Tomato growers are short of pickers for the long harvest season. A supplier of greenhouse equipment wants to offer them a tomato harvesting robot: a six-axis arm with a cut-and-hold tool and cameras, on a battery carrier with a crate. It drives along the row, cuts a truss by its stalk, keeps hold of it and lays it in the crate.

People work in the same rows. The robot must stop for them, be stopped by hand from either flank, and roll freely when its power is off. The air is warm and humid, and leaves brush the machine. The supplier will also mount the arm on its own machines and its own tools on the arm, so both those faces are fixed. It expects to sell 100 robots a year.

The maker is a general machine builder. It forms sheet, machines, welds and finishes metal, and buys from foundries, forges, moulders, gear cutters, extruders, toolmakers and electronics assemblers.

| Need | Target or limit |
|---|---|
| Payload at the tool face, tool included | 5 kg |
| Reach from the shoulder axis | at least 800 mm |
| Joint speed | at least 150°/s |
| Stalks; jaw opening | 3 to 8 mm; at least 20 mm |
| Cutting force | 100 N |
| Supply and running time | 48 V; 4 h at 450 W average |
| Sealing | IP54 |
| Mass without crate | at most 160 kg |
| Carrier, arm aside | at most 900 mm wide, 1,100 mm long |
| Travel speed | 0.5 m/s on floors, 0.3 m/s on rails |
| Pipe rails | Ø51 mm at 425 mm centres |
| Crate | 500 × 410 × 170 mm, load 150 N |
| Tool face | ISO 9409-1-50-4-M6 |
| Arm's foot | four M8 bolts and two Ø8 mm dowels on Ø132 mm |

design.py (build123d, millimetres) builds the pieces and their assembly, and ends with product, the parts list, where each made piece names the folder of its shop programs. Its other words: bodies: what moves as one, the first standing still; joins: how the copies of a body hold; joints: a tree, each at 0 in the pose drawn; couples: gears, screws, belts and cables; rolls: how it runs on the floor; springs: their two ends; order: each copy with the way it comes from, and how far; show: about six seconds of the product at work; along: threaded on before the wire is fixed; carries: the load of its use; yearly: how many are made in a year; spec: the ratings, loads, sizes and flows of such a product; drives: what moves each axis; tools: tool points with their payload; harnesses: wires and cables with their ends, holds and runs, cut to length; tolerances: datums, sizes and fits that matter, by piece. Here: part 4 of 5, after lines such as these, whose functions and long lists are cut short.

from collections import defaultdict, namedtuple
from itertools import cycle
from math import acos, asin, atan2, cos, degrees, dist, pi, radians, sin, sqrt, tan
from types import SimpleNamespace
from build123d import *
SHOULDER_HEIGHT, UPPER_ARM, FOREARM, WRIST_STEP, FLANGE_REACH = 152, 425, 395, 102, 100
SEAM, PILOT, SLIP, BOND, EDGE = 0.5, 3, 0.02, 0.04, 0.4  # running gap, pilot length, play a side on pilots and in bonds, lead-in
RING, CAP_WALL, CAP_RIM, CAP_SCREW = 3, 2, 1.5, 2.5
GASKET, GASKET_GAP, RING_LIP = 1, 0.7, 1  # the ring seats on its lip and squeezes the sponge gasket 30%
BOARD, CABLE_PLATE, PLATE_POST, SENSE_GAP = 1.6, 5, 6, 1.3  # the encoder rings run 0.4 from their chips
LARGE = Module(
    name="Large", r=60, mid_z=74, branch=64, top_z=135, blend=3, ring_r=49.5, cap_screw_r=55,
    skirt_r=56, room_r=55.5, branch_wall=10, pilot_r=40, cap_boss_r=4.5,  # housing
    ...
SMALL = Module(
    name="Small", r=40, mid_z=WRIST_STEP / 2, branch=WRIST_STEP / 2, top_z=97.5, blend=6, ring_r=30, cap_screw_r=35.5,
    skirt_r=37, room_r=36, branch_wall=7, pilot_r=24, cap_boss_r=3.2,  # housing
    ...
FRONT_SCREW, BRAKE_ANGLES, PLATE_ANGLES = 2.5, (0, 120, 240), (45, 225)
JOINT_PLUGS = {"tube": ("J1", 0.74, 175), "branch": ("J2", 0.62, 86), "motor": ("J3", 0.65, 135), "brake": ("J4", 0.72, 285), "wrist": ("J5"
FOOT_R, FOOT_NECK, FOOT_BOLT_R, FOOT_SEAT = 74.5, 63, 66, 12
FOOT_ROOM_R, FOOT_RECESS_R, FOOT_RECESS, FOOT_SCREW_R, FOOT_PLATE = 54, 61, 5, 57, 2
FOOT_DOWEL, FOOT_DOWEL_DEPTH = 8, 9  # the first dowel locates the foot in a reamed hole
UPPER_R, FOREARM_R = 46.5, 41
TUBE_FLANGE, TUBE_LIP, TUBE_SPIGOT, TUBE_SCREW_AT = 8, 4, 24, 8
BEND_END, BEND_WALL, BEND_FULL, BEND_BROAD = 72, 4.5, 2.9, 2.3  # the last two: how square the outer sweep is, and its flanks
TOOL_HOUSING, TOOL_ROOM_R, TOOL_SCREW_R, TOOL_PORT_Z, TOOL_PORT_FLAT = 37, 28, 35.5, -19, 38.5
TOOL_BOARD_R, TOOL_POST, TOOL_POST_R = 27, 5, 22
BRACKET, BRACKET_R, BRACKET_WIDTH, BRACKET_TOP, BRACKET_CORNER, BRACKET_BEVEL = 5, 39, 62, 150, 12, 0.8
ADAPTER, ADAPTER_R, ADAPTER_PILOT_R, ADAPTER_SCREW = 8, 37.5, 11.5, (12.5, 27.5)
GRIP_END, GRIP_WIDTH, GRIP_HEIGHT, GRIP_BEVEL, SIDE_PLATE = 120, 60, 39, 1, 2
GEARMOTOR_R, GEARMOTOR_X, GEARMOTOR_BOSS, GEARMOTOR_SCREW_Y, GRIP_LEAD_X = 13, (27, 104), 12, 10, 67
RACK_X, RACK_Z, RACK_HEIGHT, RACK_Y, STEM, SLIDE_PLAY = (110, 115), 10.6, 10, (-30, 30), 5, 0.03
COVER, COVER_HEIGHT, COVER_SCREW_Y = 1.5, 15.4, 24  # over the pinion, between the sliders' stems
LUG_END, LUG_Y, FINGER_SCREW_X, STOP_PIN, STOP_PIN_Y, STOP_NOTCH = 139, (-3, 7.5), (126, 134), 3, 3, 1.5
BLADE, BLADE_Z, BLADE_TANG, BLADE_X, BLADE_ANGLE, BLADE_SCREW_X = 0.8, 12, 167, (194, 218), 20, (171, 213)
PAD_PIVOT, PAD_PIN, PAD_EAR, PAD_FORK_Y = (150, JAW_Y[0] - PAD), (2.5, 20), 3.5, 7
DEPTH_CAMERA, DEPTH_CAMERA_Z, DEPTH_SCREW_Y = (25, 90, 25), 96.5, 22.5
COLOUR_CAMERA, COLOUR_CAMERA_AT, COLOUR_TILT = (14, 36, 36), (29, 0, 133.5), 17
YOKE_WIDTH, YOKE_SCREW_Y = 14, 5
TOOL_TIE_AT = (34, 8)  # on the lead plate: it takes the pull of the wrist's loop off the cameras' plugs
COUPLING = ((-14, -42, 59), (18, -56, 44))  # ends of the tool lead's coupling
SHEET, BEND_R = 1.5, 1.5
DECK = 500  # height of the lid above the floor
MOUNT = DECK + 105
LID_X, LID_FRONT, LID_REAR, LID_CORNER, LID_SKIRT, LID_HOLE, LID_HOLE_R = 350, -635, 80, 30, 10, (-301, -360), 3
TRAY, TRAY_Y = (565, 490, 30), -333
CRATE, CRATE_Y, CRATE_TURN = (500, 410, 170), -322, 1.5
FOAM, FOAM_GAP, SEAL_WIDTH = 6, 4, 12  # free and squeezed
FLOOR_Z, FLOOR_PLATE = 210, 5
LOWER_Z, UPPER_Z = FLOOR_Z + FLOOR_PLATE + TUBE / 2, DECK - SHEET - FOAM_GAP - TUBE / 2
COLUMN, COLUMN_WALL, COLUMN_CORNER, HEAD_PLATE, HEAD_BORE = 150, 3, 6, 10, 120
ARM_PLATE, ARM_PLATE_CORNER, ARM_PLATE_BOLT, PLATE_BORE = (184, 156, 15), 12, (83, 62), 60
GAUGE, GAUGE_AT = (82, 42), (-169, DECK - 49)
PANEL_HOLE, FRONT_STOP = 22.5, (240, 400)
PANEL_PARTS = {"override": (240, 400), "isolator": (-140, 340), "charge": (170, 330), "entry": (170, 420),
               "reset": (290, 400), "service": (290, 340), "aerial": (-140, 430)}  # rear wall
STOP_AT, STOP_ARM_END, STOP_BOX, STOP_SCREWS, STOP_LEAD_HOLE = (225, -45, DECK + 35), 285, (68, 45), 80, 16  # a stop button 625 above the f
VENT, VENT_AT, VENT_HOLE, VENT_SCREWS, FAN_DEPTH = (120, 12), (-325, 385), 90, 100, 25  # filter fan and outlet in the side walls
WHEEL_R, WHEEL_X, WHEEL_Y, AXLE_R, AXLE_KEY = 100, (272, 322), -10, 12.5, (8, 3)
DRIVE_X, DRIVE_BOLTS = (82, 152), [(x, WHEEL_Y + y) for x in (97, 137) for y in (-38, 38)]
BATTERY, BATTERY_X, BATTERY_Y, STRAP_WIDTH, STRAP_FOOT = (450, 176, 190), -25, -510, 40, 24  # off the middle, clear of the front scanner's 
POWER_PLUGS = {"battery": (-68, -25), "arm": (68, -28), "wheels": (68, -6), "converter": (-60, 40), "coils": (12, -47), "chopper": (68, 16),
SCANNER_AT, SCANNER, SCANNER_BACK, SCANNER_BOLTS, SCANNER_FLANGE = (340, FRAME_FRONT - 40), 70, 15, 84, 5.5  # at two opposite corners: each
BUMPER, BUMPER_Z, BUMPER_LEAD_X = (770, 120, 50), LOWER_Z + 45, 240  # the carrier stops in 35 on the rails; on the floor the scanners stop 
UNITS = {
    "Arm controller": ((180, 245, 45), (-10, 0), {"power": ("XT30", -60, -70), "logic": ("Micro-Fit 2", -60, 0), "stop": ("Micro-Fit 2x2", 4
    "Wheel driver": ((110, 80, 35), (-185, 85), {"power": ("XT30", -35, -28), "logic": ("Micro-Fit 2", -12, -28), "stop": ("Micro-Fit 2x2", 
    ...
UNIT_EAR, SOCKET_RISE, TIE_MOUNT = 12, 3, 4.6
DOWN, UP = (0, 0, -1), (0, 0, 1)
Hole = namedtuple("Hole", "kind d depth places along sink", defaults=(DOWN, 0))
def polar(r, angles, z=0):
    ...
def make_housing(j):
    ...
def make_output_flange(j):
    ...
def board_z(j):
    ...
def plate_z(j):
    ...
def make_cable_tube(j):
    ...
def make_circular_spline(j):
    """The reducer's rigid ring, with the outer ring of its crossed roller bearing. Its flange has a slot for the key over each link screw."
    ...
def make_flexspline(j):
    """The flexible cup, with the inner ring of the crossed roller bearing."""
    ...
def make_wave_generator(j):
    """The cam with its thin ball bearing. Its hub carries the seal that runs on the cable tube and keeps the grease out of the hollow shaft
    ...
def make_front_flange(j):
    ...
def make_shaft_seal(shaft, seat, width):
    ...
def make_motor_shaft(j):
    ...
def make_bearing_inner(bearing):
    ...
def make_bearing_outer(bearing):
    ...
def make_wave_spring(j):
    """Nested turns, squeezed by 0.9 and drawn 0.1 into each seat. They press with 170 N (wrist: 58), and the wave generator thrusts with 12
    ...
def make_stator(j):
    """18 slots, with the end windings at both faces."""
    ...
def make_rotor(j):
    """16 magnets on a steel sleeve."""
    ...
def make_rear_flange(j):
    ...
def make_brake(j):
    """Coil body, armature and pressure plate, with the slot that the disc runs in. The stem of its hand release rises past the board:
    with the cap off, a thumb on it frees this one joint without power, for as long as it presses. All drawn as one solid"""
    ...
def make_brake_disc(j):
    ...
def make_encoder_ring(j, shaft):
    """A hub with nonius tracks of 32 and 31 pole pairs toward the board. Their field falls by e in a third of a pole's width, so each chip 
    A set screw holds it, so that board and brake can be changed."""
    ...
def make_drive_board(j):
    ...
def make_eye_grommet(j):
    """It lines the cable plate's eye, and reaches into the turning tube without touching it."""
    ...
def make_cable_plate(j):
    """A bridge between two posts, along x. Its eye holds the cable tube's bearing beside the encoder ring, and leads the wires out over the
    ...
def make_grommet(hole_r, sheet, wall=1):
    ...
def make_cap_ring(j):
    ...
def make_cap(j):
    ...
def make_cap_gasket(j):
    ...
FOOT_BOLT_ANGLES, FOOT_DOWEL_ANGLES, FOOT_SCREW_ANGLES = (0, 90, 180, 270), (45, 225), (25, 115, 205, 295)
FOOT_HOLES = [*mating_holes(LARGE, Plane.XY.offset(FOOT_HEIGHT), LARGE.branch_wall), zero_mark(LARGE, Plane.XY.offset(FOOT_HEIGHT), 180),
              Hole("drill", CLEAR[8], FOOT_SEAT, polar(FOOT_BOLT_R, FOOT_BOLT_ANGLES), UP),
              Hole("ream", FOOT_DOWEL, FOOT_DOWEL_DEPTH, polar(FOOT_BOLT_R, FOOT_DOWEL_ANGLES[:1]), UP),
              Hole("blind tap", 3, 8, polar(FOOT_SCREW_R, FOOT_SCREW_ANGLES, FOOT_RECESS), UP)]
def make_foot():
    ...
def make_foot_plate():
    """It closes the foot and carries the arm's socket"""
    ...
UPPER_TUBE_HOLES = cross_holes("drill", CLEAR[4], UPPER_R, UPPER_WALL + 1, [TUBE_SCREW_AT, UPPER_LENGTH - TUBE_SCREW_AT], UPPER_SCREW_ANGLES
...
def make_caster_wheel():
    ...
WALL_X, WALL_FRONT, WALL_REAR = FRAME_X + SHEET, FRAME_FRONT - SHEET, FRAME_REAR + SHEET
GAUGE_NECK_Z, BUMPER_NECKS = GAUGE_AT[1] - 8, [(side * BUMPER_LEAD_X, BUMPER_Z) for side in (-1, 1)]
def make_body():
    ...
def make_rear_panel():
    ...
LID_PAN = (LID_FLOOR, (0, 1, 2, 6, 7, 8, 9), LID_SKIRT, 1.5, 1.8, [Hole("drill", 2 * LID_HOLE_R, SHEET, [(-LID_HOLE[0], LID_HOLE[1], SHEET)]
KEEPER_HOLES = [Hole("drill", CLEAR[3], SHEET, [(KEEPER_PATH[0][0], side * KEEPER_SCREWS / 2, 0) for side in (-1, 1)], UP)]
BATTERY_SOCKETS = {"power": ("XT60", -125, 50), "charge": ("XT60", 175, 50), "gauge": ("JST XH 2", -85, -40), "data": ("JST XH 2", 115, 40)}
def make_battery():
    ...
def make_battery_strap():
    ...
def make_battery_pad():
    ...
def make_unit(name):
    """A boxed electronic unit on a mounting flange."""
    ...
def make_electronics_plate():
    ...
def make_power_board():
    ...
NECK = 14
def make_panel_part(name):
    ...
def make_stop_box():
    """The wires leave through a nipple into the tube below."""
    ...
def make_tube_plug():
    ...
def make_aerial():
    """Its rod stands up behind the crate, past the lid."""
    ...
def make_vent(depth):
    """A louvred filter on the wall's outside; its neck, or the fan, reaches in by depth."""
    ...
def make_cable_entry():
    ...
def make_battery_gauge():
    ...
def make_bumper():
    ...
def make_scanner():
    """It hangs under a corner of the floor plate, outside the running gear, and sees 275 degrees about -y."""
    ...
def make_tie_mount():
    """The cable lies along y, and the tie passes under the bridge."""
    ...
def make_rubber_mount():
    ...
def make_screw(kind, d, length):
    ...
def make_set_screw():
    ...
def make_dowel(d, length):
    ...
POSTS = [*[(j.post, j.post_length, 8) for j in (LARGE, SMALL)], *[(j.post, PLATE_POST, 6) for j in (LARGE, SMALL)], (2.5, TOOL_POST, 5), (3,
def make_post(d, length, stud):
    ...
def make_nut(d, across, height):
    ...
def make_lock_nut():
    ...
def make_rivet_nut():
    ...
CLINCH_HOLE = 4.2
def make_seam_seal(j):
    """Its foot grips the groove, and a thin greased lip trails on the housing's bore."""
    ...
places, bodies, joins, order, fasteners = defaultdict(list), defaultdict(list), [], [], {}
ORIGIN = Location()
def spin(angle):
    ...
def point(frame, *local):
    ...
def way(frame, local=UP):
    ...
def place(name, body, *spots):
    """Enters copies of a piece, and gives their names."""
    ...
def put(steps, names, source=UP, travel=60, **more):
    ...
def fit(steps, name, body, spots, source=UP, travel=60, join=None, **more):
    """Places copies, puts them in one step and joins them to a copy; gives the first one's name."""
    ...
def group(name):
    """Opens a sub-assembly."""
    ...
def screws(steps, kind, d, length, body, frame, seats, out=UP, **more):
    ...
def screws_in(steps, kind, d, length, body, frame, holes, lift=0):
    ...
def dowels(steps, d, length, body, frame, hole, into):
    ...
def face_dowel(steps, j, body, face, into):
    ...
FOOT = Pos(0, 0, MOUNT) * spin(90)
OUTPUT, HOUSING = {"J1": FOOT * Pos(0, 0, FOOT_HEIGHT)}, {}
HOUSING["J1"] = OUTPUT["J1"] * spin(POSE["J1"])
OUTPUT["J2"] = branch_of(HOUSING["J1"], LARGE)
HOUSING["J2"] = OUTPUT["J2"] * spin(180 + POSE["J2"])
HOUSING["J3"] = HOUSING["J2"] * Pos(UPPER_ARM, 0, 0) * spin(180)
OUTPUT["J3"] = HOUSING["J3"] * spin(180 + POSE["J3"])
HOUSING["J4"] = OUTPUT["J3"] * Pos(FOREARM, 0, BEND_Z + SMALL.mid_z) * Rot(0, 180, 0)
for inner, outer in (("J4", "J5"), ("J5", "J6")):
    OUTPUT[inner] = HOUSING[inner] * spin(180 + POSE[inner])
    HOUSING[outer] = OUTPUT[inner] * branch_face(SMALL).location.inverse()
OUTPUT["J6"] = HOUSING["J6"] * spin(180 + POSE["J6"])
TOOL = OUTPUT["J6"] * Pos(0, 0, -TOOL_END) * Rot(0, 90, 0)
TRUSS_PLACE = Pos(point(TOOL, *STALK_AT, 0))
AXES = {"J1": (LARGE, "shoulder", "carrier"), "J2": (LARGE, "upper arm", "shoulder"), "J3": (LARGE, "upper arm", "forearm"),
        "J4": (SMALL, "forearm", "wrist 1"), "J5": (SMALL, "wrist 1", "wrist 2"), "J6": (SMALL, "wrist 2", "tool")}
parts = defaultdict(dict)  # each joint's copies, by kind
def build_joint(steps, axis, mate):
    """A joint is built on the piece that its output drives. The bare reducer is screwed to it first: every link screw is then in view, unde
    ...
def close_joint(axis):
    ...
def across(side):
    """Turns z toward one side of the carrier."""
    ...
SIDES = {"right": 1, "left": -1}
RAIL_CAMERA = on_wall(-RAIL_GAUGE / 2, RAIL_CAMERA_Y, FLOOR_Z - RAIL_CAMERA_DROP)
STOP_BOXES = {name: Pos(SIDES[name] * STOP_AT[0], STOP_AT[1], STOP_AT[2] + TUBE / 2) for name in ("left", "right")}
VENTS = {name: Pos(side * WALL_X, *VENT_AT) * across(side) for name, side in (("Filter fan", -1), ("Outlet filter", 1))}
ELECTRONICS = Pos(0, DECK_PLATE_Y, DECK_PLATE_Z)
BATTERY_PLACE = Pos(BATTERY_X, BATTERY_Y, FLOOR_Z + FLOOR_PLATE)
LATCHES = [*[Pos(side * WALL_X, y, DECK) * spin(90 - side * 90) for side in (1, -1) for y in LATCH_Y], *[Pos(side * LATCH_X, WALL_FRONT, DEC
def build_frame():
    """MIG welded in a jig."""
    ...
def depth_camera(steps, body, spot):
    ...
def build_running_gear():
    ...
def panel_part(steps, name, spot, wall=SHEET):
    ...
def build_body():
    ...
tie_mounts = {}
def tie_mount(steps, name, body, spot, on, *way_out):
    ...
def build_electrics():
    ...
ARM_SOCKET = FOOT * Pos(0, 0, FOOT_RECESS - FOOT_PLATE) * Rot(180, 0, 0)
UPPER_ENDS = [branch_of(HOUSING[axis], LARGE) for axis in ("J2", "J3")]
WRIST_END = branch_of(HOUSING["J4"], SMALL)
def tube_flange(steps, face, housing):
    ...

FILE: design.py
def build_arm():
    plate = Pos(0, 0, MOUNT - ARM_PLATE[2])
    arm_plate = fit(order, "Arm plate", "carrier", plate)
    screws_in(order, "Cap", 8, 25, "carrier", plate, ARM_PLATE_HOLES[:1])
    dowels(order, FOOT_DOWEL, 16, "carrier", plate, ARM_PLATE_HOLES[2], arm_plate)
    cover = group("foot plate")  # its harness is soldered and tied on the bench; the loose ends go up J1's tube as the plate closes the foot
    fit(cover, "Foot plate", "carrier", FOOT * Pos(0, 0, FOOT_RECESS - FOOT_PLATE))
    panel_part(cover, "Arm socket", ARM_SOCKET, FOOT_PLATE)
    tie_mount(cover, "foot", "carrier", FOOT * Pos(0, 32, FOOT_RECESS) * spin(90), "Foot plate-1")
    base = group("base joint")
    turret = build_joint(base, "J1", fit(base, "Foot", "carrier", FOOT))
    put(base, ["@foot plate"], DOWN)
    screws_in(base, "Button", 3, 8, "carrier", FOOT, FOOT_HOLES[-1:], FOOT_PLATE)
    put(order, ["@base joint"])
    for angle in FOOT_BOLT_ANGLES:
        seat = FOOT * spin(angle) * Pos(FOOT_BOLT_R, 0, FOOT_SEAT)
        fit(order, "Cap screw M8x25", "carrier", seat, path=[(0, 0, 26), way(seat, FORWARD) * 25])
    shoulder = build_joint(order, "J2", turret)
    lower_flange = tube_flange(order, UPPER_ENDS[0], shoulder)

    arm = group("outer arm")  # built from the tool end inward
    wrist = fit(arm, "Tool housing", "tool", OUTPUT["J6"])
    for name, angle, z in (("Tool socket", SOCKET_ANGLE, TOOL_PORT_Z), ("Teach button", BUTTON_ANGLE, BUTTON_Z)):
        port = OUTPUT["J6"] * spin(angle) * Pos(TOOL_PORT_FLAT, 0, z) * across(1)
        fit(arm, name, "tool", port, way(port))
    for axis in ("J6", "J5", "J4"):
        wrist = build_joint(arm, axis, wrist)
    face_dowel(arm, SMALL, "forearm", WRIST_END, wrist)
    fit(arm, "Forearm spigot", "forearm", WRIST_END, way(WRIST_END))
    screws_in(arm, "Cap", SMALL.bolt, 20, "forearm", WRIST_END, FOREARM_SPIGOT_HOLES[:1])
    tube = fit(arm, "Forearm tube", "forearm", WRIST_END, way(WRIST_END))
    bend = fit(arm, "Forearm bend", "forearm", OUTPUT["J3"], way(WRIST_END), join=(tube, "glue"))
    screws_in(arm, "Sunk", 3, 8, "forearm", WRIST_END, FOREARM_TUBE_HOLES)
    upper_flange = tube_flange(arm, UPPER_ENDS[1], build_joint(arm, "J3", bend))
    tube_place, down = UPPER_ENDS[1] * Pos(0, 0, TUBE_FLANGE), way(UPPER_ENDS[1])
    tube = fit(arm, "Upper tube", "upper arm", tube_place, down, join=(upper_flange, "glue"))  # both tubes cure in a jig that holds the joints' axes parallel
    put(order, ["@outer arm"], -down)
    joins.append([tube, lower_flange, "glue"])
    screws_in(order, "Sunk", 4, 10, "upper arm", tube_place, UPPER_TUBE_HOLES)
    fit(order, "Grey band", "upper arm", UPPER_ENDS, join=(tube, "press"), in_place="threaded")  # they go on the tube before its flanges, and slide home now

    end, out = group("tool end"), way(TOOL, FORWARD)
    fit(end, "Tool flange", "tool", OUTPUT["J6"])
    fit(end, f"Post M2.5x{TOOL_POST}", "tool", [OUTPUT["J6"] * Pos(p) for p in TOOL_FLANGE_HOLES[-1].places], -out)
    fit(end, "Tool board", "tool", OUTPUT["J6"] * Pos(0, 0, TOOL_BOARD_Z), -out)
    screws(end, "Cap", 2.5, 4, "tool", OUTPUT["J6"], polar(TOOL_POST_R, TOOL_POST_ANGLES, TOOL_BOARD_Z + BOARD))
    put(order, ["@tool end"], out)
    screws_in(order, "Cap", 3, 10, "tool", OUTPUT["J6"], TOOL_FLANGE_HOLES[3:4], -TOOL_FLANGE_HOLES[3].depth)
    for axis in AXES:
        close_joint(axis)


# The camera cables are held on every link, so that each loop spans one joint: module, link, piece, frame, angle, height
SADDLES = {"hand": (SMALL, "wrist 2", "Small housing-1", HOUSING["J6"], 92, 19), "elbow": (LARGE, "forearm", "Forearm bend-1", OUTPUT["J3"], 205, -10),
           "shoulder": (LARGE, "shoulder", "Large housing-1", HOUSING["J1"], -68, 124), "base": (LARGE, "shoulder", "Large housing-1", HOUSING["J1"], -100, 14)}


def tool_face(x):
    return TOOL * Plane.YZ.offset(x).location


def build_tool():
    out, right, up, flip = way(TOOL, FORWARD), way(TOOL, (0, 1, 0)), way(TOOL), Rot(180, 0, 0)
    dowels(order, 6, 16, "tool", OUTPUT["J6"], TOOL_FLANGE_HOLES[1], "Tool flange-1")
    eyes = group("cameras")
    fit(eyes, "Camera bracket", "tool", tool_face(0))
    depth = tool_face(BRACKET) * Pos(0, DEPTH_CAMERA_Z)
    depth_camera(eyes, "tool", depth)
    screws_in(eyes, "Button", 3, 8, "tool", depth, DEPTH_CAMERA_HOLES, BRACKET)
    yoke = tool_face(BRACKET) * Pos(0, COLOUR_CAMERA_AT[2])
    fit(eyes, "Camera yoke", "tool", yoke, out)
    screws(eyes, "Button", 3, 6, "tool", yoke, both_sides([(YOKE_SCREW_Y, 0)], SHEET))
    fit(eyes, "Colour camera", "tool", TOOL * Pos(COLOUR_CAMERA_AT) * Rot(0, COLOUR_TILT, 0), out)
    screws_in(eyes, "Button", 3, 6, "tool", yoke, YOKE_HOLES[1:])
    put(order, ["@cameras"], out)
    fit(order, "Adapter", "tool", tool_face(BRACKET), out)
    screws_in(order, "Sunk", 6, 20, "tool", tool_face(BRACKET), ADAPTER_HOLES[:1])

    jaw = group("blade jaw")
    finger = fit(jaw, "Blade finger", "blade jaw", TOOL)
    fit(jaw, "Blade", "blade jaw", TOOL * Pos(0, 0, BLADE_Z), up)
    screws_in(jaw, "Cap", 2, 6, "blade jaw", TOOL * Pos(0, 0, BLADE_Z), BLADE_HOLES)
    fit(jaw, "Plate spring", "blade jaw", [TOOL * Pos(seat) * Rot(-90, 0, 0) for seat in PAD_SPRINGS], -right)
    fit(jaw, "Pressure plate", "pressure plate", TOOL * PAD_PLACE, -right)
    dowels(jaw, *PAD_PIN, "blade jaw", TOOL, PAD_PIN_HOLE, finger)

    hand = group("gripper")
    body = fit(hand, "Gripper body", "tool", TOOL)
    put(hand, place("Gearmotor", "tool", TOOL) + place("Gearmotor shaft", "pinion", tool_face(0)), -out, 110)
    screws_in(hand, "Cap", 3, 8, "tool", TOOL, [GEARMOTOR_SCREWS])
    for name, spot, hole in (("anvil jaw", TOOL * flip, GRIPPER_BODY_HOLES[-2]), ("blade jaw", TOOL, GRIPPER_BODY_HOLES[-1])):
        fit(hand, "Rack slider", name, spot, right, 70)
        dowels(hand, STOP_PIN, 5, "tool", TOOL, hole._replace(depth=5.2), body)
        screws_in(hand, "Sunk", 2, 4, name, spot, [GREASE_PORT])
    fit(hand, "Pinion", "pinion", tool_face(RACK_X[0]), out, join=("Gearmotor shaft-1", "glue"))
    fit(hand, "Pinion cover", "tool", tool_face(GRIP_END - COVER), out)
    screws_in(hand, "Sunk", 2, 6, "tool", tool_face(GRIP_END - COVER), COVER_HOLES)
    for name, side in (("Side plate", 1), ("Lead plate", -1)):
        cheek = TOOL * Pos(0, side * GRIP_WIDTH / 2, 0) * Rot(-side * 90, 0, 0)
        plate = fit(hand, name, "tool", cheek, right * side)
        screws_in(hand, "Sunk", 2, 6, "tool", cheek, SIDE_PLATE_HOLES)
    fit(hand, "Lead grommet", "tool", cheek * Pos(GRIP_LEAD_X, 0), -right, join=(plate, "snap"))
    flange = tool_face(BRACKET + ADAPTER)
    fit(hand, "Gripper flange", "tool", flange, -out)
    screws_in(hand, "Sunk", 4, 16, "tool", flange, GRIPPER_FLANGE_HOLES[2:])
    anvil = fit(hand, "Anvil finger", "anvil jaw", TOOL, -right)
    fit(hand, "Anvil strip", "anvil jaw", TOOL, right, 10, (anvil, "press"))
    put(hand, ["@blade jaw"], right)
    for name, side in (("blade jaw", 1), ("anvil jaw", -1)):
        screws_in(hand, "Sunk", 3, 12, name, TOOL, finger_holes(side))
    put(order, ["@gripper"], out)
    screws_in(order, "Cap", 4, 10, "tool", flange, GRIPPER_FLANGE_HOLES[1:2], -GRIPPER_FLANGE_HOLES[1].depth)
    tie_mount(order, "tool", "tool", cheek * Pos(*TOOL_TIE_AT, SIDE_PLATE) * spin(90), plate)
    tie_mount(order, "wrist", "wrist 1", HOUSING["J5"] * Pos(0, 0, SMALL.top_z + GASKET_GAP + RING) * spin(-162), "Small cap-2")
    for name, (j, body, on, frame, angle, z) in SADDLES.items():
        spot = frame * spin(angle) * Pos(j.r, 0, z) * across(1) * spin(-90)
        tie_mounts[name] = fit(order, f"{j.name} saddle mount", body, spot, way(spot), 10, (on, "glue")), spot
    fit(order, "Tool lead", "tool", TOOL, up, 12)


UPPER_TIE_PLACES = [UPPER_ENDS[0] * Pos(0, 0, at - LARGE.branch) * spin(angle) for at, angle in zip(UPPER_TIES, (95, 80))]
FOREARM_TIE_PLACES = [WRIST_END * Pos(0, 0, FOREARM - SMALL.branch - at) * spin(angle) for at, angle in zip(FOREARM_TIES, (-35, 10))]
CRATE_PLACE = Pos(0, CRATE_Y, DECK + SHEET) * spin(CRATE_TURN)
LID_PAN[-1].append(Hole("drill", CLINCH_HOLE, SHEET, [(*tuple(point(latch, *p))[:2], SHEET) for latch in LATCHES for p in KEEPER_HOLES[0].places]))


def build_top():
    fit(order, "Upper arm tie", "upper arm", UPPER_TIE_PLACES, join=("Upper tube-1", "tie"), in_place="tied")
    fit(order, "Forearm tie", "forearm", FOREARM_TIE_PLACES, join=("Forearm tube-1", "tie"), in_place="tied")
    top = group("lid")
    lid = fit(top, "Lid", "carrier", Pos(0, 0, DECK) * Rot(0, 180, 0))
    tray = fit(top, "Tray", "carrier", Pos(0, TRAY_Y, DECK), join=(lid, "weld"))  # spot welded
    fit(top, "Lid seal", "carrier", Pos(0, 0, DECK - SHEET - FOAM), DOWN, join=(lid, "glue"))
    fit(top, "Lid plug", "carrier", Pos(*LID_HOLE, DECK - SHEET), join=(lid, "snap"))
    seats = [point(latch, *p) for latch in LATCHES for p in KEEPER_HOLES[0].places]
    fit(top, "Clinch nut", "carrier", [Pos(p) * Rot(180, 0, 0) * Pos(0, 0, SHEET) for p in seats], DOWN, join=(lid, "press"))
    fit(top, "Keeper", "carrier", LATCHES)
    screws(top, "Button", 3, 6, "carrier", Pos(0, 0, SHEET), seats)
    put(order, ["@lid"], path=[(0, 0, 15), (0, -200, 0)])
    for latch in LATCHES:
        fit(order, "Toggle latch", "carrier", latch, path=[(0, 0, 6), way(latch, FORWARD) * 30])
        screws(order, "Button", 4, 12, "carrier", latch, [(SHEET, y, UPPER_Z - DECK) for y in pairs([0])], FORWARD)
    crate = fit(order, "Crate", "carrier", CRATE_PLACE, UP, 40, (tray, "rests"))
    for name in ("Ripe trusses", "Green truss"):
        fit(order, name, "carrier", CRATE_PLACE * Pos(0, 0, 4), UP, 180, (crate, "rests"))
    fit(order, "Stalk", "anvil jaw", TOOL, -way(TOOL))
    fit(order, "Truss", "anvil jaw", TRUSS_PLACE, -way(TOOL))


build_frame()
build_running_gear()
build_body()
build_electrics()
build_arm()
build_tool()
build_top()

# ---------------------------------------------------------------- Wiring
# 48 V, 25 A at most: battery (25 A fuse) - two-pole isolator - power board, whose relays K1 and K2 in series feed the drive outlets; K3 precharges them
# 48 V, 15 A (15 A fuse, two 10 A contacts a pole), 6.4 A on average: arm controller - arm cable - foot socket - drive boards 1 to 3; twisted, with the CAN pair. J2 and J3 lifting the payload take 13.5 A
#     6 A of it (6.3 A slow fuse in the elbow, two 3 A contacts a pole) go on to boards 4 to 6 and the tool board: all three wrist joints at rated load and the gripper take 5.4 A.
#     The controller slows any move that would ask for more than these 15 A and 6 A
#     Each drive board drives its motor (J3: 10 A a phase, 12.5 at peak, on a 15 A plug; wrist 1.5 and 3 A) and brake (J4, 0.5 A fuse), and reads both encoder rings with chips of its own
# 48 V, 8 A (10 A fuse): wheel driver - a screened cable to each wheel's motor and brake, and another to its absolute encoder, which gives the rotor's angle at once; CAN from the computer
# 56 V, 10 A for seconds (10 A fuse): the brake chopper, behind the relays, takes what the drives feed back when the battery can't
# 48 V, 2 A (3 A fuse): converter, with a 5 A fuse on each outlet. 24 V, 1.3 A: safety relay, scanners, logic of arm controller and wheel driver. 12 V, 4.2 A: computer, router, fan
# 5 V by USB: cameras. The wrist's depth camera takes 0.7 A through 3.5 m of AWG20 and loses 3.3%; the colour camera 0.25 A through AWG24 and loses 2.9%
# 48 V, 0.05 A (0.5 A fuse): battery gauge. The battery tells gauge and computer its charge, and whether the charger is in, by CAN
# 24 V, 1.5 A: tool board - wrist socket - tool lead - gripper motor, with CAN; the teach button is the tool board's input J3
# The computer steers by both scanners' range data, through the router, and finds the rails and their ends with the rail camera
# Three stop buttons, two bumpers, two scanners - safety relay - stop inputs of arm controller and wheel driver, which brake under power; 0.5 s later K1 and K2 drop and all brakes close.
#     The scanners' fields close all round the arm's sweep. After the reset button, power returns only once they are empty and the mirror contacts of K1 to K3 have closed.
#     While its key is held, the override switch mutes bumpers and scanners, never the stop buttons, and the drives creep. Without power, every brake has its hand release

# Free lengths between the plugs and holds of each harness, in the order of its runs
LENGTHS = {
    "Battery leads": [90, 325, 205], "Main leads": [365, 270], "Charge leads": [95, 325, 230], "Gauge leads": [115], "Gauge supply": [240, 230], "Arm supply": [100], "Wheel supply": [215],
    "Converter supply": [85], "Chopper supply": [220], "Safety relay supply": [455], "Arm controller supply": [100], "Vision computer supply": [360], "Radio router supply": [380], "Fan leads": [200],
    "Coil leads": [325, 230], "Front stop leads": [175, 230], "Arm stop leads": [130], "Wheel stop leads": [440], "Reset leads": [365, 175],
    "Front bumper leads": [320, 180], "Rear bumper leads": [280, 335], "Wheel bus": [340],
    "Battery bus": [95, 330], "Wheel driver supply": [65], "Override leads": [350, 170], "Left stop leads": [480, 395], "Right stop leads": [380, 395], "Rail camera cable": [445, 530],
    "Front scanner cable": [470, 135], "Front range cable": [440, 240], "Rear scanner cable": [440, 600], "Rear range cable": [475, 535],
    "Right motor cable": [515], "Right encoder cable": [580], "Left motor cable": [360], "Left encoder cable": [365],
    "Arm network cable": [150], "Computer network cable": [130], "Safety network cable": [135], "Service cable": [215, 280], "Aerial cable": [170, 455],
    "Arm cable": [325], "Large motor leads": [95], "Large brake leads": [80], "Small motor leads": [75], "Small brake leads": [55],
    "Foot harness": [47, 255, 90], "Shoulder harness": [47, 240, 36], "Upper arm harness": [36, 485, 36], "Forearm harness": [45, 625, 21], "First wrist harness": [32, 185, 21],
    "Second wrist harness": [32, 185, 21], "Tool harness": [32, 165], "Socket leads": [70], "Button leads": [70], "Gripper cable": [125],
    "Camera harness": [44, 98, 170, 260, 375, 360, 143, 180, 335, 122, 400, 132, 590, 290, 290],
}
harnesses = []


def harness(name, ends, runs, after=None, **conductors):
    """A run lists ends by name, holds, and the points that it is led along; ("cover", run) covers it."""
    holds, lengths, made = [], iter(LENGTHS.get(name.split(" of ")[0], ())), []
    for run in runs:
        cover, stops = run if isinstance(run, tuple) else (None, run)
        via = []
        for k, stop in enumerate(stops, 1):
            if isinstance(stop, dict):
                holds += [stop] * (stop not in holds)
                stop = f"hold {holds.index(stop) + 1}"
            via += [stop, next(lengths, 0)] if isinstance(stop, str) and k < len(stops) else [stop]
        made.append({"via": via, "cover": cover} if cover else via)
    harnesses.append({"name": name, "after": after or "@electronics", "ends": ends, "holds": {f"hold {k}": hold for k, hold in enumerate(holds, 1)}, "runs": made, **conductors})


def end(copy, by, frame, at, out=UP, row=FORWARD, **more):
    return {"on": copy, "by": by, "at": point(frame, *at), "out": way(frame, out), "row": way(frame, row), **more}


def wires(name, a, b, route, rows, after=None, cover=None):
    """Single wires from a to b: net, pin, pin, wire, amps."""
    harness(name, {"a": a, "b": b}, [(cover, ["a", *route, "b"])], after, wires=[[net, f"a.{p}", f"b.{q}", wire, amps] for net, p, q, wire, amps in rows])


def cable(name, a, b, route, kind, d, after=None, **more):
    harness(name, {"a": a, "b": b}, [["a", *route, "b"]], after, cables=[{"kind": kind, "d": d, "from": "a", "to": "b", **more}])


def straight(nets, sizes, colours, amps):
    """Rows that join like pins."""
    return [(net, str(pin), str(pin), f"{size} {colour}".strip(), load) for pin, (net, size, colour, load) in enumerate(zip(nets.split(), cycle(sizes), colours.split(), cycle(amps)), 1)]

def bus(power, signal, amps, plus="+48V"):
    return straight(f"{plus} GND CANH CANL", (power, power, signal, signal), "red black yellow green", (amps, amps, 0.05, 0.05))


def double_bus(power, signal, amps, plus="+48V"):
    """Two contacts and two wires share each pole."""
    return straight(f"{plus} GND CANH CANL GND {plus}", (power, power, signal, signal), "red black yellow green black red", (amps / 2, amps / 2, 0.05, 0.05))


def supply(net, size, amps):
    return straight(f"GND {net}", [size], "black red", [amps])


def joint_plug(axis, name):
    return {"board": parts[axis]["drive board"], "ref": JOINT_PLUGS[name][0], "fitted_in_place": True, "keyed": "by the length of the wires"}  # the two bus sockets are in parallel, so a swap does no harm


def in_joint(axis, r, angle, z):
    return point(HOUSING[axis], *polar(r, [angle], z)[0])


def over_plug(axis, name):
    j, (_, part, angle) = AXES[axis][0], JOINT_PLUGS[name]
    return in_joint(axis, part * j.board_r, angle, j.top_z - 4)


def plate_tie(axis, angle, heading):
    j = AXES[axis][0]
    return {"tie": parts[axis]["cable plate"], "at": in_joint(axis, j.tie_r, angle, plate_z(j) + CABLE_PLATE + j.bundle_r), "along": way(HOUSING[axis], polar(1, [heading])[0])}


def down_the_tube(axis, plug="tube"):
    j, side = AXES[axis][0], 1 if JOINT_PLUGS[plug][2] > PLATE_ANGLES[1] else -1
    return [over_plug(axis, plug), in_joint(axis, 0.8 * j.board_r, PLATE_ANGLES[1] + 20 * side, j.top_z - 4), plate_tie(axis, PLATE_ANGLES[1], PLATE_ANGLES[0] + 25 * side),
            in_joint(axis, j.tie_r / 3, PLATE_ANGLES[1], plate_z(j) + 6), in_joint(axis, 0, 0, plate_z(j)), in_joint(axis, 0, 0, -PILOT)]


def out_the_branch(axis):
    j = AXES[axis][0]
    return [over_plug(axis, "branch"), plate_tie(axis, PLATE_ANGLES[0], -25), *[in_joint(axis, j.board_r + 2, 0, z) for z in (board_z(j) + 4, j.sleeve_z + 2)], in_joint(axis, j.branch - 5, 0, j.mid_z)]


def wire_joint(axis):
    j, mine, frame = AXES[axis][0], parts[axis], HOUSING[axis]
    past_board = lambda angle: [in_joint(axis, j.board_r + 1, angle, board_z(j) + z) for z in (-3, 8)]
    wires(f"{j.name} motor leads of {axis}", end(mine["stator"], "lead", frame, (0, j.lead_r, j.core_z[1] + j.winding), pitch=1.4), joint_plug(axis, "motor"),
          [in_joint(axis, j.brake_r + 4, 90, j.brake_z[0]), *past_board(90), over_plug(axis, "motor")], straight("U V W", [j.motor_wire], "brown black blue", [j.motor_amps]), mine["drive board"])
    wires(f"{j.name} brake leads of {axis}", end(mine["brake"], "lead", frame, (0, -j.brake_r, j.brake_z[0] + 3), (0, -1, 0), pitch=1.2), joint_plug(axis, "brake"),
          [*past_board(270), over_plug(axis, "brake")], straight("BRAKE_48V BRAKE", ["AWG26 PTFE"], "red white", [0.15]), mine["drive board"])


def wire_arm():
    heavy, light, fine = (f"AWG{size} PTFE" for size in (18, 22, 26))
    tube, branch, when = (lambda axis: joint_plug(axis, "tube")), (lambda axis: joint_plug(axis, "branch")), lambda axis: parts[axis]["eye grommet"]
    for axis in AXES:
        wire_joint(axis)
    closed = {"after": "@foot plate"}
    wires("Foot harness", tube("J1") | closed, end("Arm socket-1", "solder", ARM_SOCKET, (0, 0, -NECK), DOWN, pitch=2.2),
          [*[stop | closed if isinstance(stop, dict) else stop for stop in down_the_tube("J1")], point(FOOT, 25, 20, 30), tied("foot", 3.8), point(FOOT, -25, 20, 25), point(FOOT, -10, 6, 38)],
          double_bus(heavy, light, LARGE.bus_amps), tie_mounts["foot"][0], "twisted")
    wires("Upper arm harness", branch("J2"), branch("J3"), out_the_branch("J2") + out_the_branch("J3")[::-1], double_bus(heavy, light, LARGE.bus_amps), "@outer arm", "twisted")
    for name, a, b, rows, last in (("Shoulder", "J2", "J1", double_bus(heavy, light, LARGE.bus_amps), "J2"), ("Forearm", "J3", "J4", double_bus(light, fine, SMALL.bus_amps, "WRIST_48V>+48V"), "J3"),
                                   ("First wrist", "J4", "J5", double_bus(light, fine, SMALL.bus_amps), "J4"), ("Second wrist", "J5", "J6", double_bus(light, fine, 3.7), "J5")):
        plug, bend = ("wrist", [point(OUTPUT[a], 15, 0, BEND_Z + 20), point(OUTPUT[a], BEND_END, 0, BEND_Z)]) if name == "Forearm" else ("tube", [])
        wires(f"{name} harness", joint_plug(a, plug), branch(b), down_the_tube(a, plug) + bend + out_the_branch(b)[::-1], rows, when(last), "twisted")

    frame, board = OUTPUT["J6"], lambda ref: {"board": "Tool board-1", "ref": ref, "fitted_in_place": True}
    wires("Tool harness", tube("J6"), board("J1"), down_the_tube("J6") + [point(frame, *p) for p in ((0, 0, -12), (2, -12, -20), (-4, -22, -14), (-13, -15, -9))], bus(light, fine, 0.8), when("J6"), "twisted")
    wires("Socket leads", end("Tool socket-1", "lead", frame, (TOOL_PORT_FLAT - 7, 0, TOOL_PORT_Z), BACK, (0, 1, 0), pitch=1.6), board("J2"), [point(frame, *p) for p in ((20, 8, -18), (10, 12, -11), (17, 0, -8), (18, -14, -10))],
          bus("AWG24 PTFE", fine, 1.5, "TOOL_24V"), "Tool socket-1")
    wires("Button leads", end("Teach button-1", "lead", frame, (0, TOOL_PORT_FLAT - 6, BUTTON_Z), (0, -1, 0), pitch=2), board("J3"), [point(frame, *p) for p in ((0, 22, -22), (-12, 20, -16), (-18, 10, -11), (-7, 11, -9))],
          straight("TEACH GND", [fine], "white black", [0.01]), "Teach button-1")
    wires_out = Vector(COUPLING[1]) - Vector(COUPLING[0])
    cable("Gripper cable", end("Tool lead-1", "mould", TOOL, COUPLING[1], tuple(wires_out.normalized()), UP), end("Gearmotor-1", "solder", TOOL, (GRIP_LEAD_X, -GEARMOTOR_R, 0), (0, -1, 0), pitch=1.8),
          [point(TOOL, *p) for p in ((45, -70, 28), (63, -64, 8), (GRIP_LEAD_X, -42, 0))], "4x0.25 grey cable, twisted pairs", 4.2, "Gearmotor-1", cores=bus("", "", 1.3, "TOOL_24V"))


def unit_end(name, socket, **more):
    (_, _, height), at, sockets = UNITS[name]
    plug, x, y = sockets[socket]
    return end(f"{name}-1", plug, ELECTRONICS * Pos(*at), (x, y, height + SOCKET_RISE), keyed="by a label", **more)


def battery_end(socket):
    plug, x, y = BATTERY_SOCKETS[socket]
    return end("Battery-1", plug, BATTERY_PLACE, (x, y, BATTERY[2] + SOCKET_RISE), keyed="by a label")


def rear_end(copy, name, by, lift=0, pitch=4):
    x, z = PANEL_PARTS[name]
    return end(copy, by, ORIGIN, (x, WALL_REAR - NECK, z + lift), (0, -1, 0), pitch=pitch)


def tied(name, d, along=(0, 1, 0)):
    copy, spot = tie_mounts[name]
    return {"tie": copy, "at": point(spot, 0, 0, TIE_MOUNT + d / 2), "along": way(spot, along)}


def front_end(copy, x, z, by="lead", pitch=2):
    return end(copy, by, ORIGIN, (x, WALL_FRONT + NECK, z), (0, 1, 0), pitch=pitch)


def through_floor(name):
    return [(*FLOOR_GROMMETS[name], FLOOR_Z + z) for z in (-10, 60)]


def power_plug(name):
    return {"board": "Power board-1", "ref": f"J{list(POWER_PLUGS).index(name) + 1}", "keyed": "by a label"}


CAN_PAIR = straight("CANH CANL", ["AWG24"], "yellow green", [0.05])
DEPTH_CABLE, COLOUR_CABLE = (f"black USB robot cable with locking screws and AWG{size} power cores" for size in (20, 24))


def wire_supplies():
    heavy = "AWG12 silicone"
    wires("Battery leads", battery_end("power"), rear_end("Isolator-1", "isolator", "screw", 5, 9), [tied("battery", 9), tied("isolator", 9)], supply("+48V", heavy, 25))
    wires("Main leads", power_plug("battery"), rear_end("Isolator-1", "isolator", "screw", -5, 9), [(-266, -280, 410), tied("main", 9), (-160, 10, 340)], supply("+48V", heavy, 25))
    wires("Charge leads", battery_end("charge"), rear_end("Charge socket-1", "charge", "solder", pitch=7), [tied("charge", 9), tied("charge socket", 9)], supply("CHARGE", heavy, 15))
    wires("Gauge leads", battery_end("gauge"), front_end("Battery gauge-1", GAUGE_AT[0] + 5, GAUGE_NECK_Z), [], CAN_PAIR, cover="twisted")
    wires("Battery bus", battery_end("data"), unit_end("Vision computer", "battery"), [tied("battery data", 3)], CAN_PAIR, cover="twisted")
    wires("Gauge supply", power_plug("gauge"), front_end("Battery gauge-1", GAUGE_AT[0] - 5, GAUGE_NECK_Z), [tied("gauge", 3)], supply("GAUGE_48V", "AWG24", 0.05))
    for name, plug, unit, socket, net, size, amps in (("Arm", "arm", "Arm controller", "power", "ARM_48V", 16, LARGE.bus_amps), ("Wheel", "wheels", "Wheel driver", "power", "WHEEL_48V", 16, 8),
                                                      ("Converter", "converter", "Converter", "in", "AUX_48V", 20, 2), ("Chopper", "chopper", "Brake chopper", "power", "CHOPPER_48V", 16, 1)):
        wires(f"{name} supply", power_plug(plug), unit_end(unit, socket), [], supply(net, f"AWG{size} silicone", amps))
    for unit, socket, inlet, net, amps, over in (("Safety relay", "safety", "power", "+24V", 0.6, [(0, -345, 370)]), ("Arm controller", "arm", "logic", "+24V", 0.5, []),
                                                 ("Wheel driver", "wheels", "logic", "+24V", 0.2, []),
                                                 ("Vision computer", "computer", "power", "+12V", 3.4, [(0, -225, 340)]), ("Radio router", "router", "power", "+12V", 0.5, [(0, -280, 320)])):
        wires(f"{unit} supply", unit_end("Converter", socket), unit_end(unit, inlet), over, supply(net, "AWG20", amps))
    wires("Fan leads", end("Filter fan-1", "lead", VENTS["Filter fan"], (0, VENT_HOLE / 2 - 3, -FAN_DEPTH), DOWN, pitch=2), unit_end("Converter", "fan"), [], supply("+12V", "AWG22", 0.3))


def wire_stops():
    safety = lambda socket: unit_end("Safety relay", socket)
    channels = lambda net: straight(f"{net}_A1 {net}_A2 {net}_B1 {net}_B2", ["AWG22"], "yellow white orange grey", [0.05])
    wires("Coil leads", power_plug("coils"), safety("coils"), [tied("coils", 5)], straight("COIL_48V COIL_1 COIL_2 COIL_3 CHECK_0 CHECK_3", ["AWG22"], "red white blue violet orange grey", [0.1]), cover="braid")
    for k, (name, box) in enumerate(STOP_BOXES.items(), 1):
        side, (x, y, z) = SIDES[name], STOP_AT
        route = [(120 + 60 * side, -270, 430), (side * 105, -130, 450), tied(f"{name} stop", 5), (side * 14, -COLUMN / 2, COLUMN_WINDOW_Z + 8),
                 (side * 25, y, z - 45), (side * COLUMN / 2, y, z), (side * (x - 20), y, z - 4), point(box, 0, 0, 0)]
        wires(f"{name.title()} stop leads", safety(f"{name} stop"), end(f"Stop button-{k}", "lead", box, (0, 0, STOP_BOX[1] - NECK), DOWN, pitch=2), route, channels(f"STOP{k}"), cover="braid")
    wires("Front stop leads", safety("front stop"), front_end("Stop button-3", *FRONT_STOP, "ferrule", 4), [tied("front stop", 5)], channels("STOP3"), cover="braid")
    wires("Override leads", safety("override"), rear_end("Override switch-1", "override", "ferrule"), [tied("override", 5)], channels("OVERRIDE"), cover="braid")
    for name, socket, unit, over in (("Arm", "arm", "Arm controller", []), ("Wheel", "wheels", "Wheel driver", [(0, -265, 380)])):
        wires(f"{name} stop leads", safety(socket), unit_end(unit, "stop"), over, channels(f"{name.upper()}_STOP"), cover="braid")
    wires("Reset leads", safety("reset"), rear_end("Reset button-1", "reset", "ferrule"), [tied("reset", 3.5)], straight("RESET_1 RESET_2", ["AWG22"], "blue white", [0.01]))
    bumpers = {"front": front_end("Bumper-1", BUMPER_LEAD_X, BUMPER_Z), "rear": end("Bumper-2", "lead", ORIGIN, (BUMPER_LEAD_X, WALL_REAR - NECK, BUMPER_Z), (0, -1, 0), pitch=2)}
    for k, ((side, bumper), scanner) in enumerate(zip(bumpers.items(), SCANNERS), 1):
        wires(f"{side.title()} bumper leads", bumper, safety(f"{side} bumper"), [tied(f"{side} bumper", 3.5)], straight(f"EDGE{k}_1 EDGE{k}_2", ["AWG22"], "brown white", [0.01]))
        for line, x, socket, kind, amps in (("scanner", -8, safety(f"{side} scanner"), "screened sensor cable, twisted pairs", 0.2), ("range", 8, unit_end("Radio router", f"{side} scanner"), "Cat6 patch cable", 0.01)):
            x, past_wheel = (x, []) if side == "front" else (-x, [(-WHEEL_X[0], 76 + x, FLOOR_Z - 34)])
            cable(f"{side.title()} {line} cable", end(f"Laser scanner-{k}", "lead", scanner, (x, SCANNER_BACK, -32), (0, 1, 0)), socket,
                  [*past_wheel, *through_floor(f"{side} {line}"), tied(f"{side} {line}", 5.2)], kind, 5, amps=amps)


def wire_carrier():
    wires("Wheel bus", unit_end("Vision computer", "bus"), unit_end("Wheel driver", "bus"), [(0, -150, 315)], CAN_PAIR, cover="twisted")
    for name, unit in (("arm", "Arm controller"), ("computer", "Vision computer"), ("safety", "Safety relay")):
        cable(f"{name.title()} network cable", unit_end(unit, "net"), unit_end("Radio router", name), [], "Cat6 slim patch cable", 3.8)
    cable("Service cable", rear_end("Service socket-1", "service", "lead"), unit_end("Radio router", "service"), [tied("service", 4)], "Cat6 slim patch cable", 3.8)
    cable("Aerial cable", rear_end("Aerial-1", "aerial", "lead"), unit_end("Radio router", "aerial"), [tied("aerial", 3), (0, -240, 430)], "RG316 coax", 2.6)
    cable("Rail camera cable", end("Depth camera-1", "USB-C", RAIL_CAMERA, (-DEPTH_CAMERA[1] / 2, 0, 12), BACK, UP), unit_end("Vision computer", "rail"),
          [(-315, -585, FLOOR_Z - 32), *through_floor("rail camera"), tied("rail camera", 5.2), (-60, -290, 420)], DEPTH_CABLE, 4.8, amps=0.7)
    motor = straight("U V W BRAKE+ BRAKE- SCREEN", [""], "brown black blue red white grey", (4, 4, 4, 0.2, 0.2, 0))
    encoder = straight("+5V GND CLOCK+ CLOCK- DATA+ DATA-", [""], "red black yellow green pink grey", (0.1, 0.1, 0.02, 0.02, 0.02, 0.02))
    for name, side in SIDES.items():
        x = side * sum(DRIVE_X) / 2
        for line, shift, kind, d, cores in (("motor", -5, "6x0.5 screened servo cable", 7.5, motor), ("encoder", 6, "6x0.14 screened encoder cable, twisted pairs", 5, encoder)):
            over = [(100, 2 * shift - 75, 385 + shift), (0, shift - 120, 395 + 2 * shift), (-110 - 2 * shift, -138, 405 + 2 * shift)] if side > 0 else [(2 * shift - 165, -75, 400)]
            cable(f"{name.title()} {line} cable", end(f"Drive unit-{1 + (side < 0)}", "lead", ORIGIN, (x + shift, WHEEL_Y, FLOOR_Z)), unit_end("Wheel driver", f"{name} {line}"),
                  [(x + shift, WHEEL_Y, 290), *over], kind, d, cores=cores)
    cable("Arm cable", end("Arm socket-1", "M17 6", ARM_SOCKET, (0, 0, 10)), unit_end("Arm controller", "arm"), [(-6, -COLUMN / 2, COLUMN_WINDOW_Z)], "6x1 screened cable, twisted pairs", 9, "Arm plate-1", cores=double_bus("", "", LARGE.bus_amps))


def wire_cameras():
    """The two camera cables run outside the arm in one spiral wrap. Each loop is long enough for its joint's whole range."""
    fork = {"at": point(TOOL, 16, -99, 74), "along": way(TOOL, (0, -0.5, -0.87))}
    ties = [{"by": f"{name}-{k + 1}", "at": point(spots[k], r + TIE + WRAP_R, 0, 0), "along": way(spots[k]) * sense}
            for name, spots, r, sense in (("Forearm tie", FOREARM_TIE_PLACES, FOREARM_R, 1), ("Upper arm tie", UPPER_TIE_PLACES, UPPER_R, -1)) for k in (1, 0)]
    (x, z), wrap = PANEL_PARTS["entry"], 2 * WRAP_R + 0.2
    gland = {"by": "Cable entry-1", "at": (x, WALL_REAR, z), "along": (0, -1, 0)}
    tool = [point(TOOL, 48, -95, 31), point(TOOL, 79, -58, 13), tied("tool", wrap), point(TOOL, -18, -60, -50)]
    wrist = [tied("hand", wrap, (0, -1, 0)), (-270, -35, 1170), (-300, -35, 1110), (-255, -70, 1050), tied("wrist", wrap), (-130, 10, 1018), (-105, 80, 1008), (-105, 70, 1048), (-105, 10, 1072), (-75, -5, 1102)]
    elbow = [(98, 165, 1058), (130, 205, 1050), tied("elbow", wrap, FORWARD), (160, 275, 1140), (120, 295, 1115), (90, 280, 1050), (55, 260, 1010)]
    shoulder = [(-25, 170, 780), (5, 130, 750), tied("shoulder", wrap, FORWARD), tied("base", wrap, (0, 1, 0.4)),
                (85, 45, 650), (115, 85, 590), (x, 180, 490), (x, 205, 405), (x, 140, 400)]
    ends = {"depth": end("Depth camera-2", "USB-C", TOOL, (BRACKET + 12, -DEPTH_CAMERA[1] / 2, DEPTH_CAMERA_Z), (0, -1, 0)),
            "colour": end("Colour camera-1", "lead", TOOL * Pos(COLOUR_CAMERA_AT), (0, -COLOUR_CAMERA[1] / 2, -14), (0, -1, 0)),
            **{f"{name} port": unit_end("Vision computer", name) for name in ("depth", "colour")}}
    harness("Camera harness", ends, [["depth", fork], ["colour", fork], ("white spiral", [fork, *tool, *wrist, *ties[:2], *elbow, *ties[2:], *shoulder, gland]), [gland, "depth port"], [gland, "colour port"]],
            "Tool lead-1", cables=[{"kind": kind, "d": d, "from": name, "to": f"{name} port", "amps": amps} for name, kind, d, amps in (("depth", DEPTH_CABLE, 4.8, 0.7), ("colour", COLOUR_CABLE, 3.7, 0.25))])


wire_supplies()
wire_stops()
wire_carrier()
wire_arm()
wire_cameras()


def copies(name, piece):
    return [spot * piece for spot in places[name]]


if __name__ == "__main__":
    assembly = Compound(children=[
        *copies("Floor plate", make_floor_plate()),  # Floor plate
        *copies("Column", make_column()),  # Column
        *copies("Side rail", make_member("side_rail")),  # Side rail
        *copies("Front member", make_member("front_member")),  # Front member
        *copies("Cross member", make_member("cross_member")),  # Cross member
        *copies("Frame post", make_member("frame_post")),  # Frame post
        *copies("Stop arm", make_member("stop_arm")),  # Stop arm
        *copies("Head plate", make_head_plate()),  # Head plate
        *copies("Idle axle", make_idle_axle()),  # Idle axle
        *copies("Axle hanger", make_axle_hanger()),  # Axle hanger
        *copies("Rivet nut", make_rivet_nut()),  # Rivet nut
        *copies("Camera angle", make_camera_angle()),  # Camera angle
        *copies("Button screw M3x5", make_screw("Button", 3, 5)),  # Button screw M3x5
        *copies("Rocker lug", make_rocker_lug()),  # Rocker lug
        *copies("Rocker beam", make_rocker_beam()),  # Rocker beam
        *copies("Rocker boss", make_rocker_boss()),  # Rocker boss
        *copies("Rocker bush", make_rocker_bush()),  # Rocker bush
        *copies("Rocker bolt", make_rocker_bolt()),  # Rocker bolt
        *copies("Rocker nut", make_lock_nut()),  # Rocker nut
        *copies("Drive unit", make_drive_unit()),  # Drive unit
        *copies("Drive shaft", make_drive_shaft()),  # Drive shaft
        *copies("Brake lever", make_brake_lever()),  # Brake lever
        *copies("Cap screw M8x16", make_screw("Cap", 8, 16)),  # Cap screw M8x16
        *copies("Rail wheel", make_rail_wheel()),  # Rail wheel
        *copies("Floor wheel", make_floor_wheel()),  # Floor wheel
        *copies("Idle wheel", make_idle_wheel()),  # Idle wheel
        *copies("End washer", make_end_washer()),  # End washer
        *copies("Rail tyre", make_rail_tyre()),  # Rail tyre
        *copies("Caster leg", make_caster_leg()),  # Caster leg
        *copies("Caster stem", make_caster_stem()),  # Caster stem
        *copies("Caster fork", make_caster_fork()),  # Caster fork
        *copies("Caster wheel", make_caster_wheel()),  # Caster wheel
        *copies("Laser scanner", make_scanner()),  # Laser scanner
        *copies("Button screw M4x8", make_screw("Button", 4, 8)),  # Button screw M4x8
        *copies("Floor grommet", make_grommet(FLOOR_GROMMET_R, FLOOR_PLATE, FLOOR_GROMMET_R - 2.5)),  # Floor grommet
        *copies("Column grommet", make_grommet(COLUMN_WINDOW / 2, COLUMN_WALL)),  # Column grommet
        *copies("Body", make_body()),  # Body
        *copies("Rear panel", make_rear_panel()),  # Rear panel
        *copies("Button screw M4x12", make_screw("Button", 4, 12)),  # Button screw M4x12
        *copies("Stop button", make_panel_part("Stop button")),  # Stop button
        *copies("Stop box", make_stop_box()),  # Stop box
        *copies("Tube plug", make_tube_plug()),  # Tube plug
        *copies("Override switch", make_panel_part("Override switch")),  # Override switch
        *copies("Panel nut", make_nut(22, 26, 4)),  # Panel nut
        *copies("Isolator", make_panel_part("Isolator")),  # Isolator
        *copies("Charge socket", make_panel_part("Charge socket")),  # Charge socket
        *copies("Cable entry", make_cable_entry()),  # Cable entry
        *copies("Reset button", make_panel_part("Reset button")),  # Reset button
        *copies("Service socket", make_panel_part("Service socket")),  # Service socket
        *copies("Aerial", make_aerial()),  # Aerial
        *copies("Filter fan", make_vent(FAN_DEPTH)),  # Filter fan
        *copies("Outlet filter", make_vent(2 * SHEET)),  # Outlet filter
        *copies("Battery gauge", make_battery_gauge()),  # Battery gauge
        *copies("Bumper", make_bumper()),  # Bumper
        *copies("Tie mount", make_tie_mount()),  # Tie mount
        *copies("Battery", make_battery()),  # Battery
        *copies("Battery strap", make_battery_strap()),  # Battery strap
        *copies("Battery pad", make_battery_pad()),  # Battery pad
        *copies("Cap screw M5x8", make_screw("Cap", 5, 8)),  # Cap screw M5x8
        *copies("Rubber mount", make_rubber_mount()),  # Rubber mount
        *copies("Electronics plate", make_electronics_plate()),  # Electronics plate
        *copies("Arm controller", make_unit("Arm controller")),  # Arm controller
        *copies("Wheel driver", make_unit("Wheel driver")),  # Wheel driver
        *copies("Brake chopper", make_unit("Brake chopper")),  # Brake chopper
        *copies("Converter", make_unit("Converter")),  # Converter
        *copies("Vision computer", make_unit("Vision computer")),  # Vision computer
        *copies("Radio router", make_unit("Radio router")),  # Radio router
        *copies("Safety relay", make_unit("Safety relay")),  # Safety relay
        *copies("Post M3x10", make_post(*POSTS[5])),  # Post M3x10
        *copies("Power board", make_power_board()),  # Power board
        *copies("Cap screw M3x6", make_screw("Cap", 3, 6)),  # Cap screw M3x6
        *copies("Cap screw M5x12", make_screw("Cap", 5, 12)),  # Cap screw M5x12
        *copies("Arm plate", make_arm_plate()),  # Arm plate
        *copies("Cap screw M8x25", make_screw("Cap", 8, 25)),  # Cap screw M8x25
        *copies("Dowel 8x16", make_dowel(FOOT_DOWEL, 16)),  # Dowel 8x16
        *copies("Foot", make_foot()),  # Foot
        *copies("Foot plate", make_foot_plate()),  # Foot plate
        *copies("Button screw M3x8", make_screw("Button", 3, 8)),  # Button screw M3x8
        *copies("Arm socket", make_panel_part("Arm socket")),  # Arm socket
        *copies("Dowel 4x10", make_dowel(4, 10)),  # Dowel 4x10
        *copies("Large output flange", make_output_flange(LARGE)),  # Large output flange
        *copies("Large cable tube", make_cable_tube(LARGE)),  # Large cable tube
        *copies("Large seam seal", make_seam_seal(LARGE)),  # Large seam seal
        *copies("Cap screw M4x16", make_screw("Cap", 4, 16)),  # Cap screw M4x16
        *copies("Cap screw M4x20", make_screw("Cap", 4, 20)),  # Cap screw M4x20
        *copies("Large flexspline", make_flexspline(LARGE)),  # Large flexspline
        *copies("Large circular spline", make_circular_spline(LARGE)),  # Large circular spline
        *copies("Large motor shaft", make_motor_shaft(LARGE)),  # Large motor shaft
        *copies("Large rotor", make_rotor(LARGE)),  # Large rotor
        *copies("Large bearing inner ring", make_bearing_inner(LARGE.bearing)),  # Large bearing inner ring
        *copies("Large bearing outer ring", make_bearing_outer(LARGE.bearing)),  # Large bearing outer ring
        *copies("Large front flange", make_front_flange(LARGE)),  # Large front flange
        *copies("Large shaft seal", make_shaft_seal(LARGE.bearing[0], *LARGE.seal)),  # Large shaft seal
        *copies("Large wave generator", make_wave_generator(LARGE)),  # Large wave generator
        *copies("Cap screw M2.5x8", make_screw("Cap", 2.5, 8)),  # Cap screw M2.5x8
        *copies("Large housing", make_housing(LARGE)),  # Large housing
        *copies("Large stator", make_stator(LARGE)),  # Large stator
        *copies("Large wave spring", make_wave_spring(LARGE)),  # Large wave spring
        *copies("Large rear flange", make_rear_flange(LARGE)),  # Large rear flange
        *copies("Post M3x22", make_post(*POSTS[0])),  # Post M3x22
        *copies("Large brake", make_brake(LARGE)),  # Large brake
        *copies("Large brake disc", make_brake_disc(LARGE)),  # Large brake disc
        *copies("Cap screw M3x16", make_screw("Cap", 3, 16)),  # Cap screw M3x16
        *copies("Large tube seal", make_shaft_seal(2 * LARGE.tube_r, *LARGE.tube_seal)),  # Large tube seal
        *copies("Large motor encoder ring", make_encoder_ring(LARGE, "motor")),  # Large motor encoder ring
        *copies("Large drive board", make_drive_board(LARGE)),  # Large drive board
        *copies("Post M3x6", make_post(*POSTS[2])),  # Post M3x6
        *copies("Large output encoder ring", make_encoder_ring(LARGE, "output")),  # Large output encoder ring
        *copies("Set screw", make_set_screw()),  # Set screw
        *copies("Large cable plate", make_cable_plate(LARGE)),  # Large cable plate
        *copies("Large tube bearing inner ring", make_bearing_inner(LARGE.tube_bearing)),  # Large tube bearing inner ring
        *copies("Large tube bearing outer ring", make_bearing_outer(LARGE.tube_bearing)),  # Large tube bearing outer ring
        *copies("Large eye grommet", make_eye_grommet(LARGE)),  # Large eye grommet
        *copies("Tube flange", make_tube_flange()),  # Tube flange
        *copies("Tool housing", make_tool_housing()),  # Tool housing
        *copies("Tool socket", make_tool_socket()),  # Tool socket
        *copies("Teach button", make_teach_button()),  # Teach button
        *copies("Dowel 3x8", make_dowel(3, 8)),  # Dowel 3x8
        *copies("Small output flange", make_output_flange(SMALL)),  # Small output flange
        *copies("Small cable tube", make_cable_tube(SMALL)),  # Small cable tube
        *copies("Small seam seal", make_seam_seal(SMALL)),  # Small seam seal
        *copies("Cap screw M3x12", make_screw("Cap", 3, 12)),  # Cap screw M3x12
        *copies("Small flexspline", make_flexspline(SMALL)),  # Small flexspline
        *copies("Small circular spline", make_circular_spline(SMALL)),  # Small circular spline
        *copies("Cap screw M4x12", make_screw("Cap", 4, 12)),  # Cap screw M4x12
        *copies("Small motor shaft", make_motor_shaft(SMALL)),  # Small motor shaft
        *copies("Small rotor", make_rotor(SMALL)),  # Small rotor
        *copies("Small bearing inner ring", make_bearing_inner(SMALL.bearing)),  # Small bearing inner ring
        *copies("Small bearing outer ring", make_bearing_outer(SMALL.bearing)),  # Small bearing outer ring
        *copies("Small front flange", make_front_flange(SMALL)),  # Small front flange
        *copies("Small shaft seal", make_shaft_seal(SMALL.bearing[0], *SMALL.seal)),  # Small shaft seal
        *copies("Small wave generator", make_wave_generator(SMALL)),  # Small wave generator
        *copies("Small housing", make_housing(SMALL)),  # Small housing
        *copies("Small stator", make_stator(SMALL)),  # Small stator
        *copies("Small wave spring", make_wave_spring(SMALL)),  # Small wave spring
        *copies("Small rear flange", make_rear_flange(SMALL)),  # Small rear flange
        *copies("Post M2.5x18", make_post(*POSTS[1])),  # Post M2.5x18
        *copies("Small brake", make_brake(SMALL)),  # Small brake
        *copies("Small brake disc", make_brake_disc(SMALL)),  # Small brake disc
        *copies("Cap screw M2.5x12", make_screw("Cap", 2.5, 12)),  # Cap screw M2.5x12
        *copies("Small tube seal", make_shaft_seal(2 * SMALL.tube_r, *SMALL.tube_seal)),  # Small tube seal
        *copies("Small motor encoder ring", make_encoder_ring(SMALL, "motor")),  # Small motor encoder ring
        *copies("Small drive board", make_drive_board(SMALL)),  # Small drive board
        *copies("Post M2.5x6", make_post(*POSTS[3])),  # Post M2.5x6
        *copies("Cap screw M2.5x6", make_screw("Cap", 2.5, 6)),  # Cap screw M2.5x6
        *copies("Small output encoder ring", make_encoder_ring(SMALL, "output")),  # Small output encoder ring
        *copies("Small cable plate", make_cable_plate(SMALL)),  # Small cable plate
        *copies("Cap screw M2.5x10", make_screw("Cap", 2.5, 10)),  # Cap screw M2.5x10
        *copies("Small tube bearing inner ring", make_bearing_inner(SMALL.tube_bearing)),  # Small tube bearing inner ring
        *copies("Small tube bearing outer ring", make_bearing_outer(SMALL.tube_bearing)),  # Small tube bearing outer ring
        *copies("Small eye grommet", make_eye_grommet(SMALL)),  # Small eye grommet
        *copies("Forearm spigot", make_forearm_spigot()),  # Forearm spigot
        *copies("Cap screw M3x20", make_screw("Cap", 3, 20)),  # Cap screw M3x20
        *copies("Forearm tube", make_forearm_tube()),  # Forearm tube
        *copies("Forearm bend", make_forearm_bend()),  # Forearm bend
        *copies("Sunk screw M3x8", make_screw("Sunk", 3, 8)),  # Sunk screw M3x8
        *copies("Upper tube", make_upper_tube()),  # Upper tube
        *copies("Sunk screw M4x10", make_screw("Sunk", 4, 10)),  # Sunk screw M4x10
        *copies("Grey band", make_band()),  # Grey band
        *copies("Tool flange", make_tool_flange()),  # Tool flange
        *copies("Post M2.5x5", make_post(*POSTS[4])),  # Post M2.5x5
        *copies("Tool board", make_tool_board()),  # Tool board
        *copies("Cap screw M2.5x4", make_screw("Cap", 2.5, 4)),  # Cap screw M2.5x4
        *copies("Cap screw M3x10", make_screw("Cap", 3, 10)),  # Cap screw M3x10
        *copies("Large cap gasket", make_cap_gasket(LARGE)),  # Large cap gasket
        *copies("Large cap ring", make_cap_ring(LARGE)),  # Large cap ring
        *copies("Large cap", make_cap(LARGE)),  # Large cap
        *copies("Sunk screw M2.5x8", make_screw("Sunk", 2.5, 8)),  # Sunk screw M2.5x8
        *copies("Small cap gasket", make_cap_gasket(SMALL)),  # Small cap gasket
        *copies("Small cap ring", make_cap_ring(SMALL)),  # Small cap ring
        *copies("Small cap", make_cap(SMALL)),  # Small cap
        *copies("Dowel 6x16", make_dowel(6, 16)),  # Dowel 6x16
        *copies("Camera bracket", make_camera_bracket()),  # Camera bracket
        *copies("Depth camera", make_depth_camera()),  # Depth camera
        *copies("Depth camera glass", make_depth_camera_glass()),  # Depth camera glass
        *copies("Camera yoke", make_camera_yoke()),  # Camera yoke
        *copies("Button screw M3x6", make_screw("Button", 3, 6)),  # Button screw M3x6
        *copies("Colour camera", make_colour_camera()),  # Colour camera
        *copies("Adapter", make_adapter()),  # Adapter
        *copies("Sunk screw M6x20", make_screw("Sunk", 6, 20)),  # Sunk screw M6x20

        *copies("Blade finger", make_blade_finger()),  # Blade finger
        *copies("Blade", make_blade()),  # Blade
        *copies("Cap screw M2x6", make_screw("Cap", 2, 6)),  # Cap screw M2x6
        *copies("Plate spring", make_plate_spring()),  # Plate spring
        *copies("Pressure plate", make_pressure_plate()),  # Pressure plate
        *copies("Dowel 2.5x20", make_dowel(*PAD_PIN)),  # Dowel 2.5x20
        *copies("Gripper body", make_gripper_body()),  # Gripper body
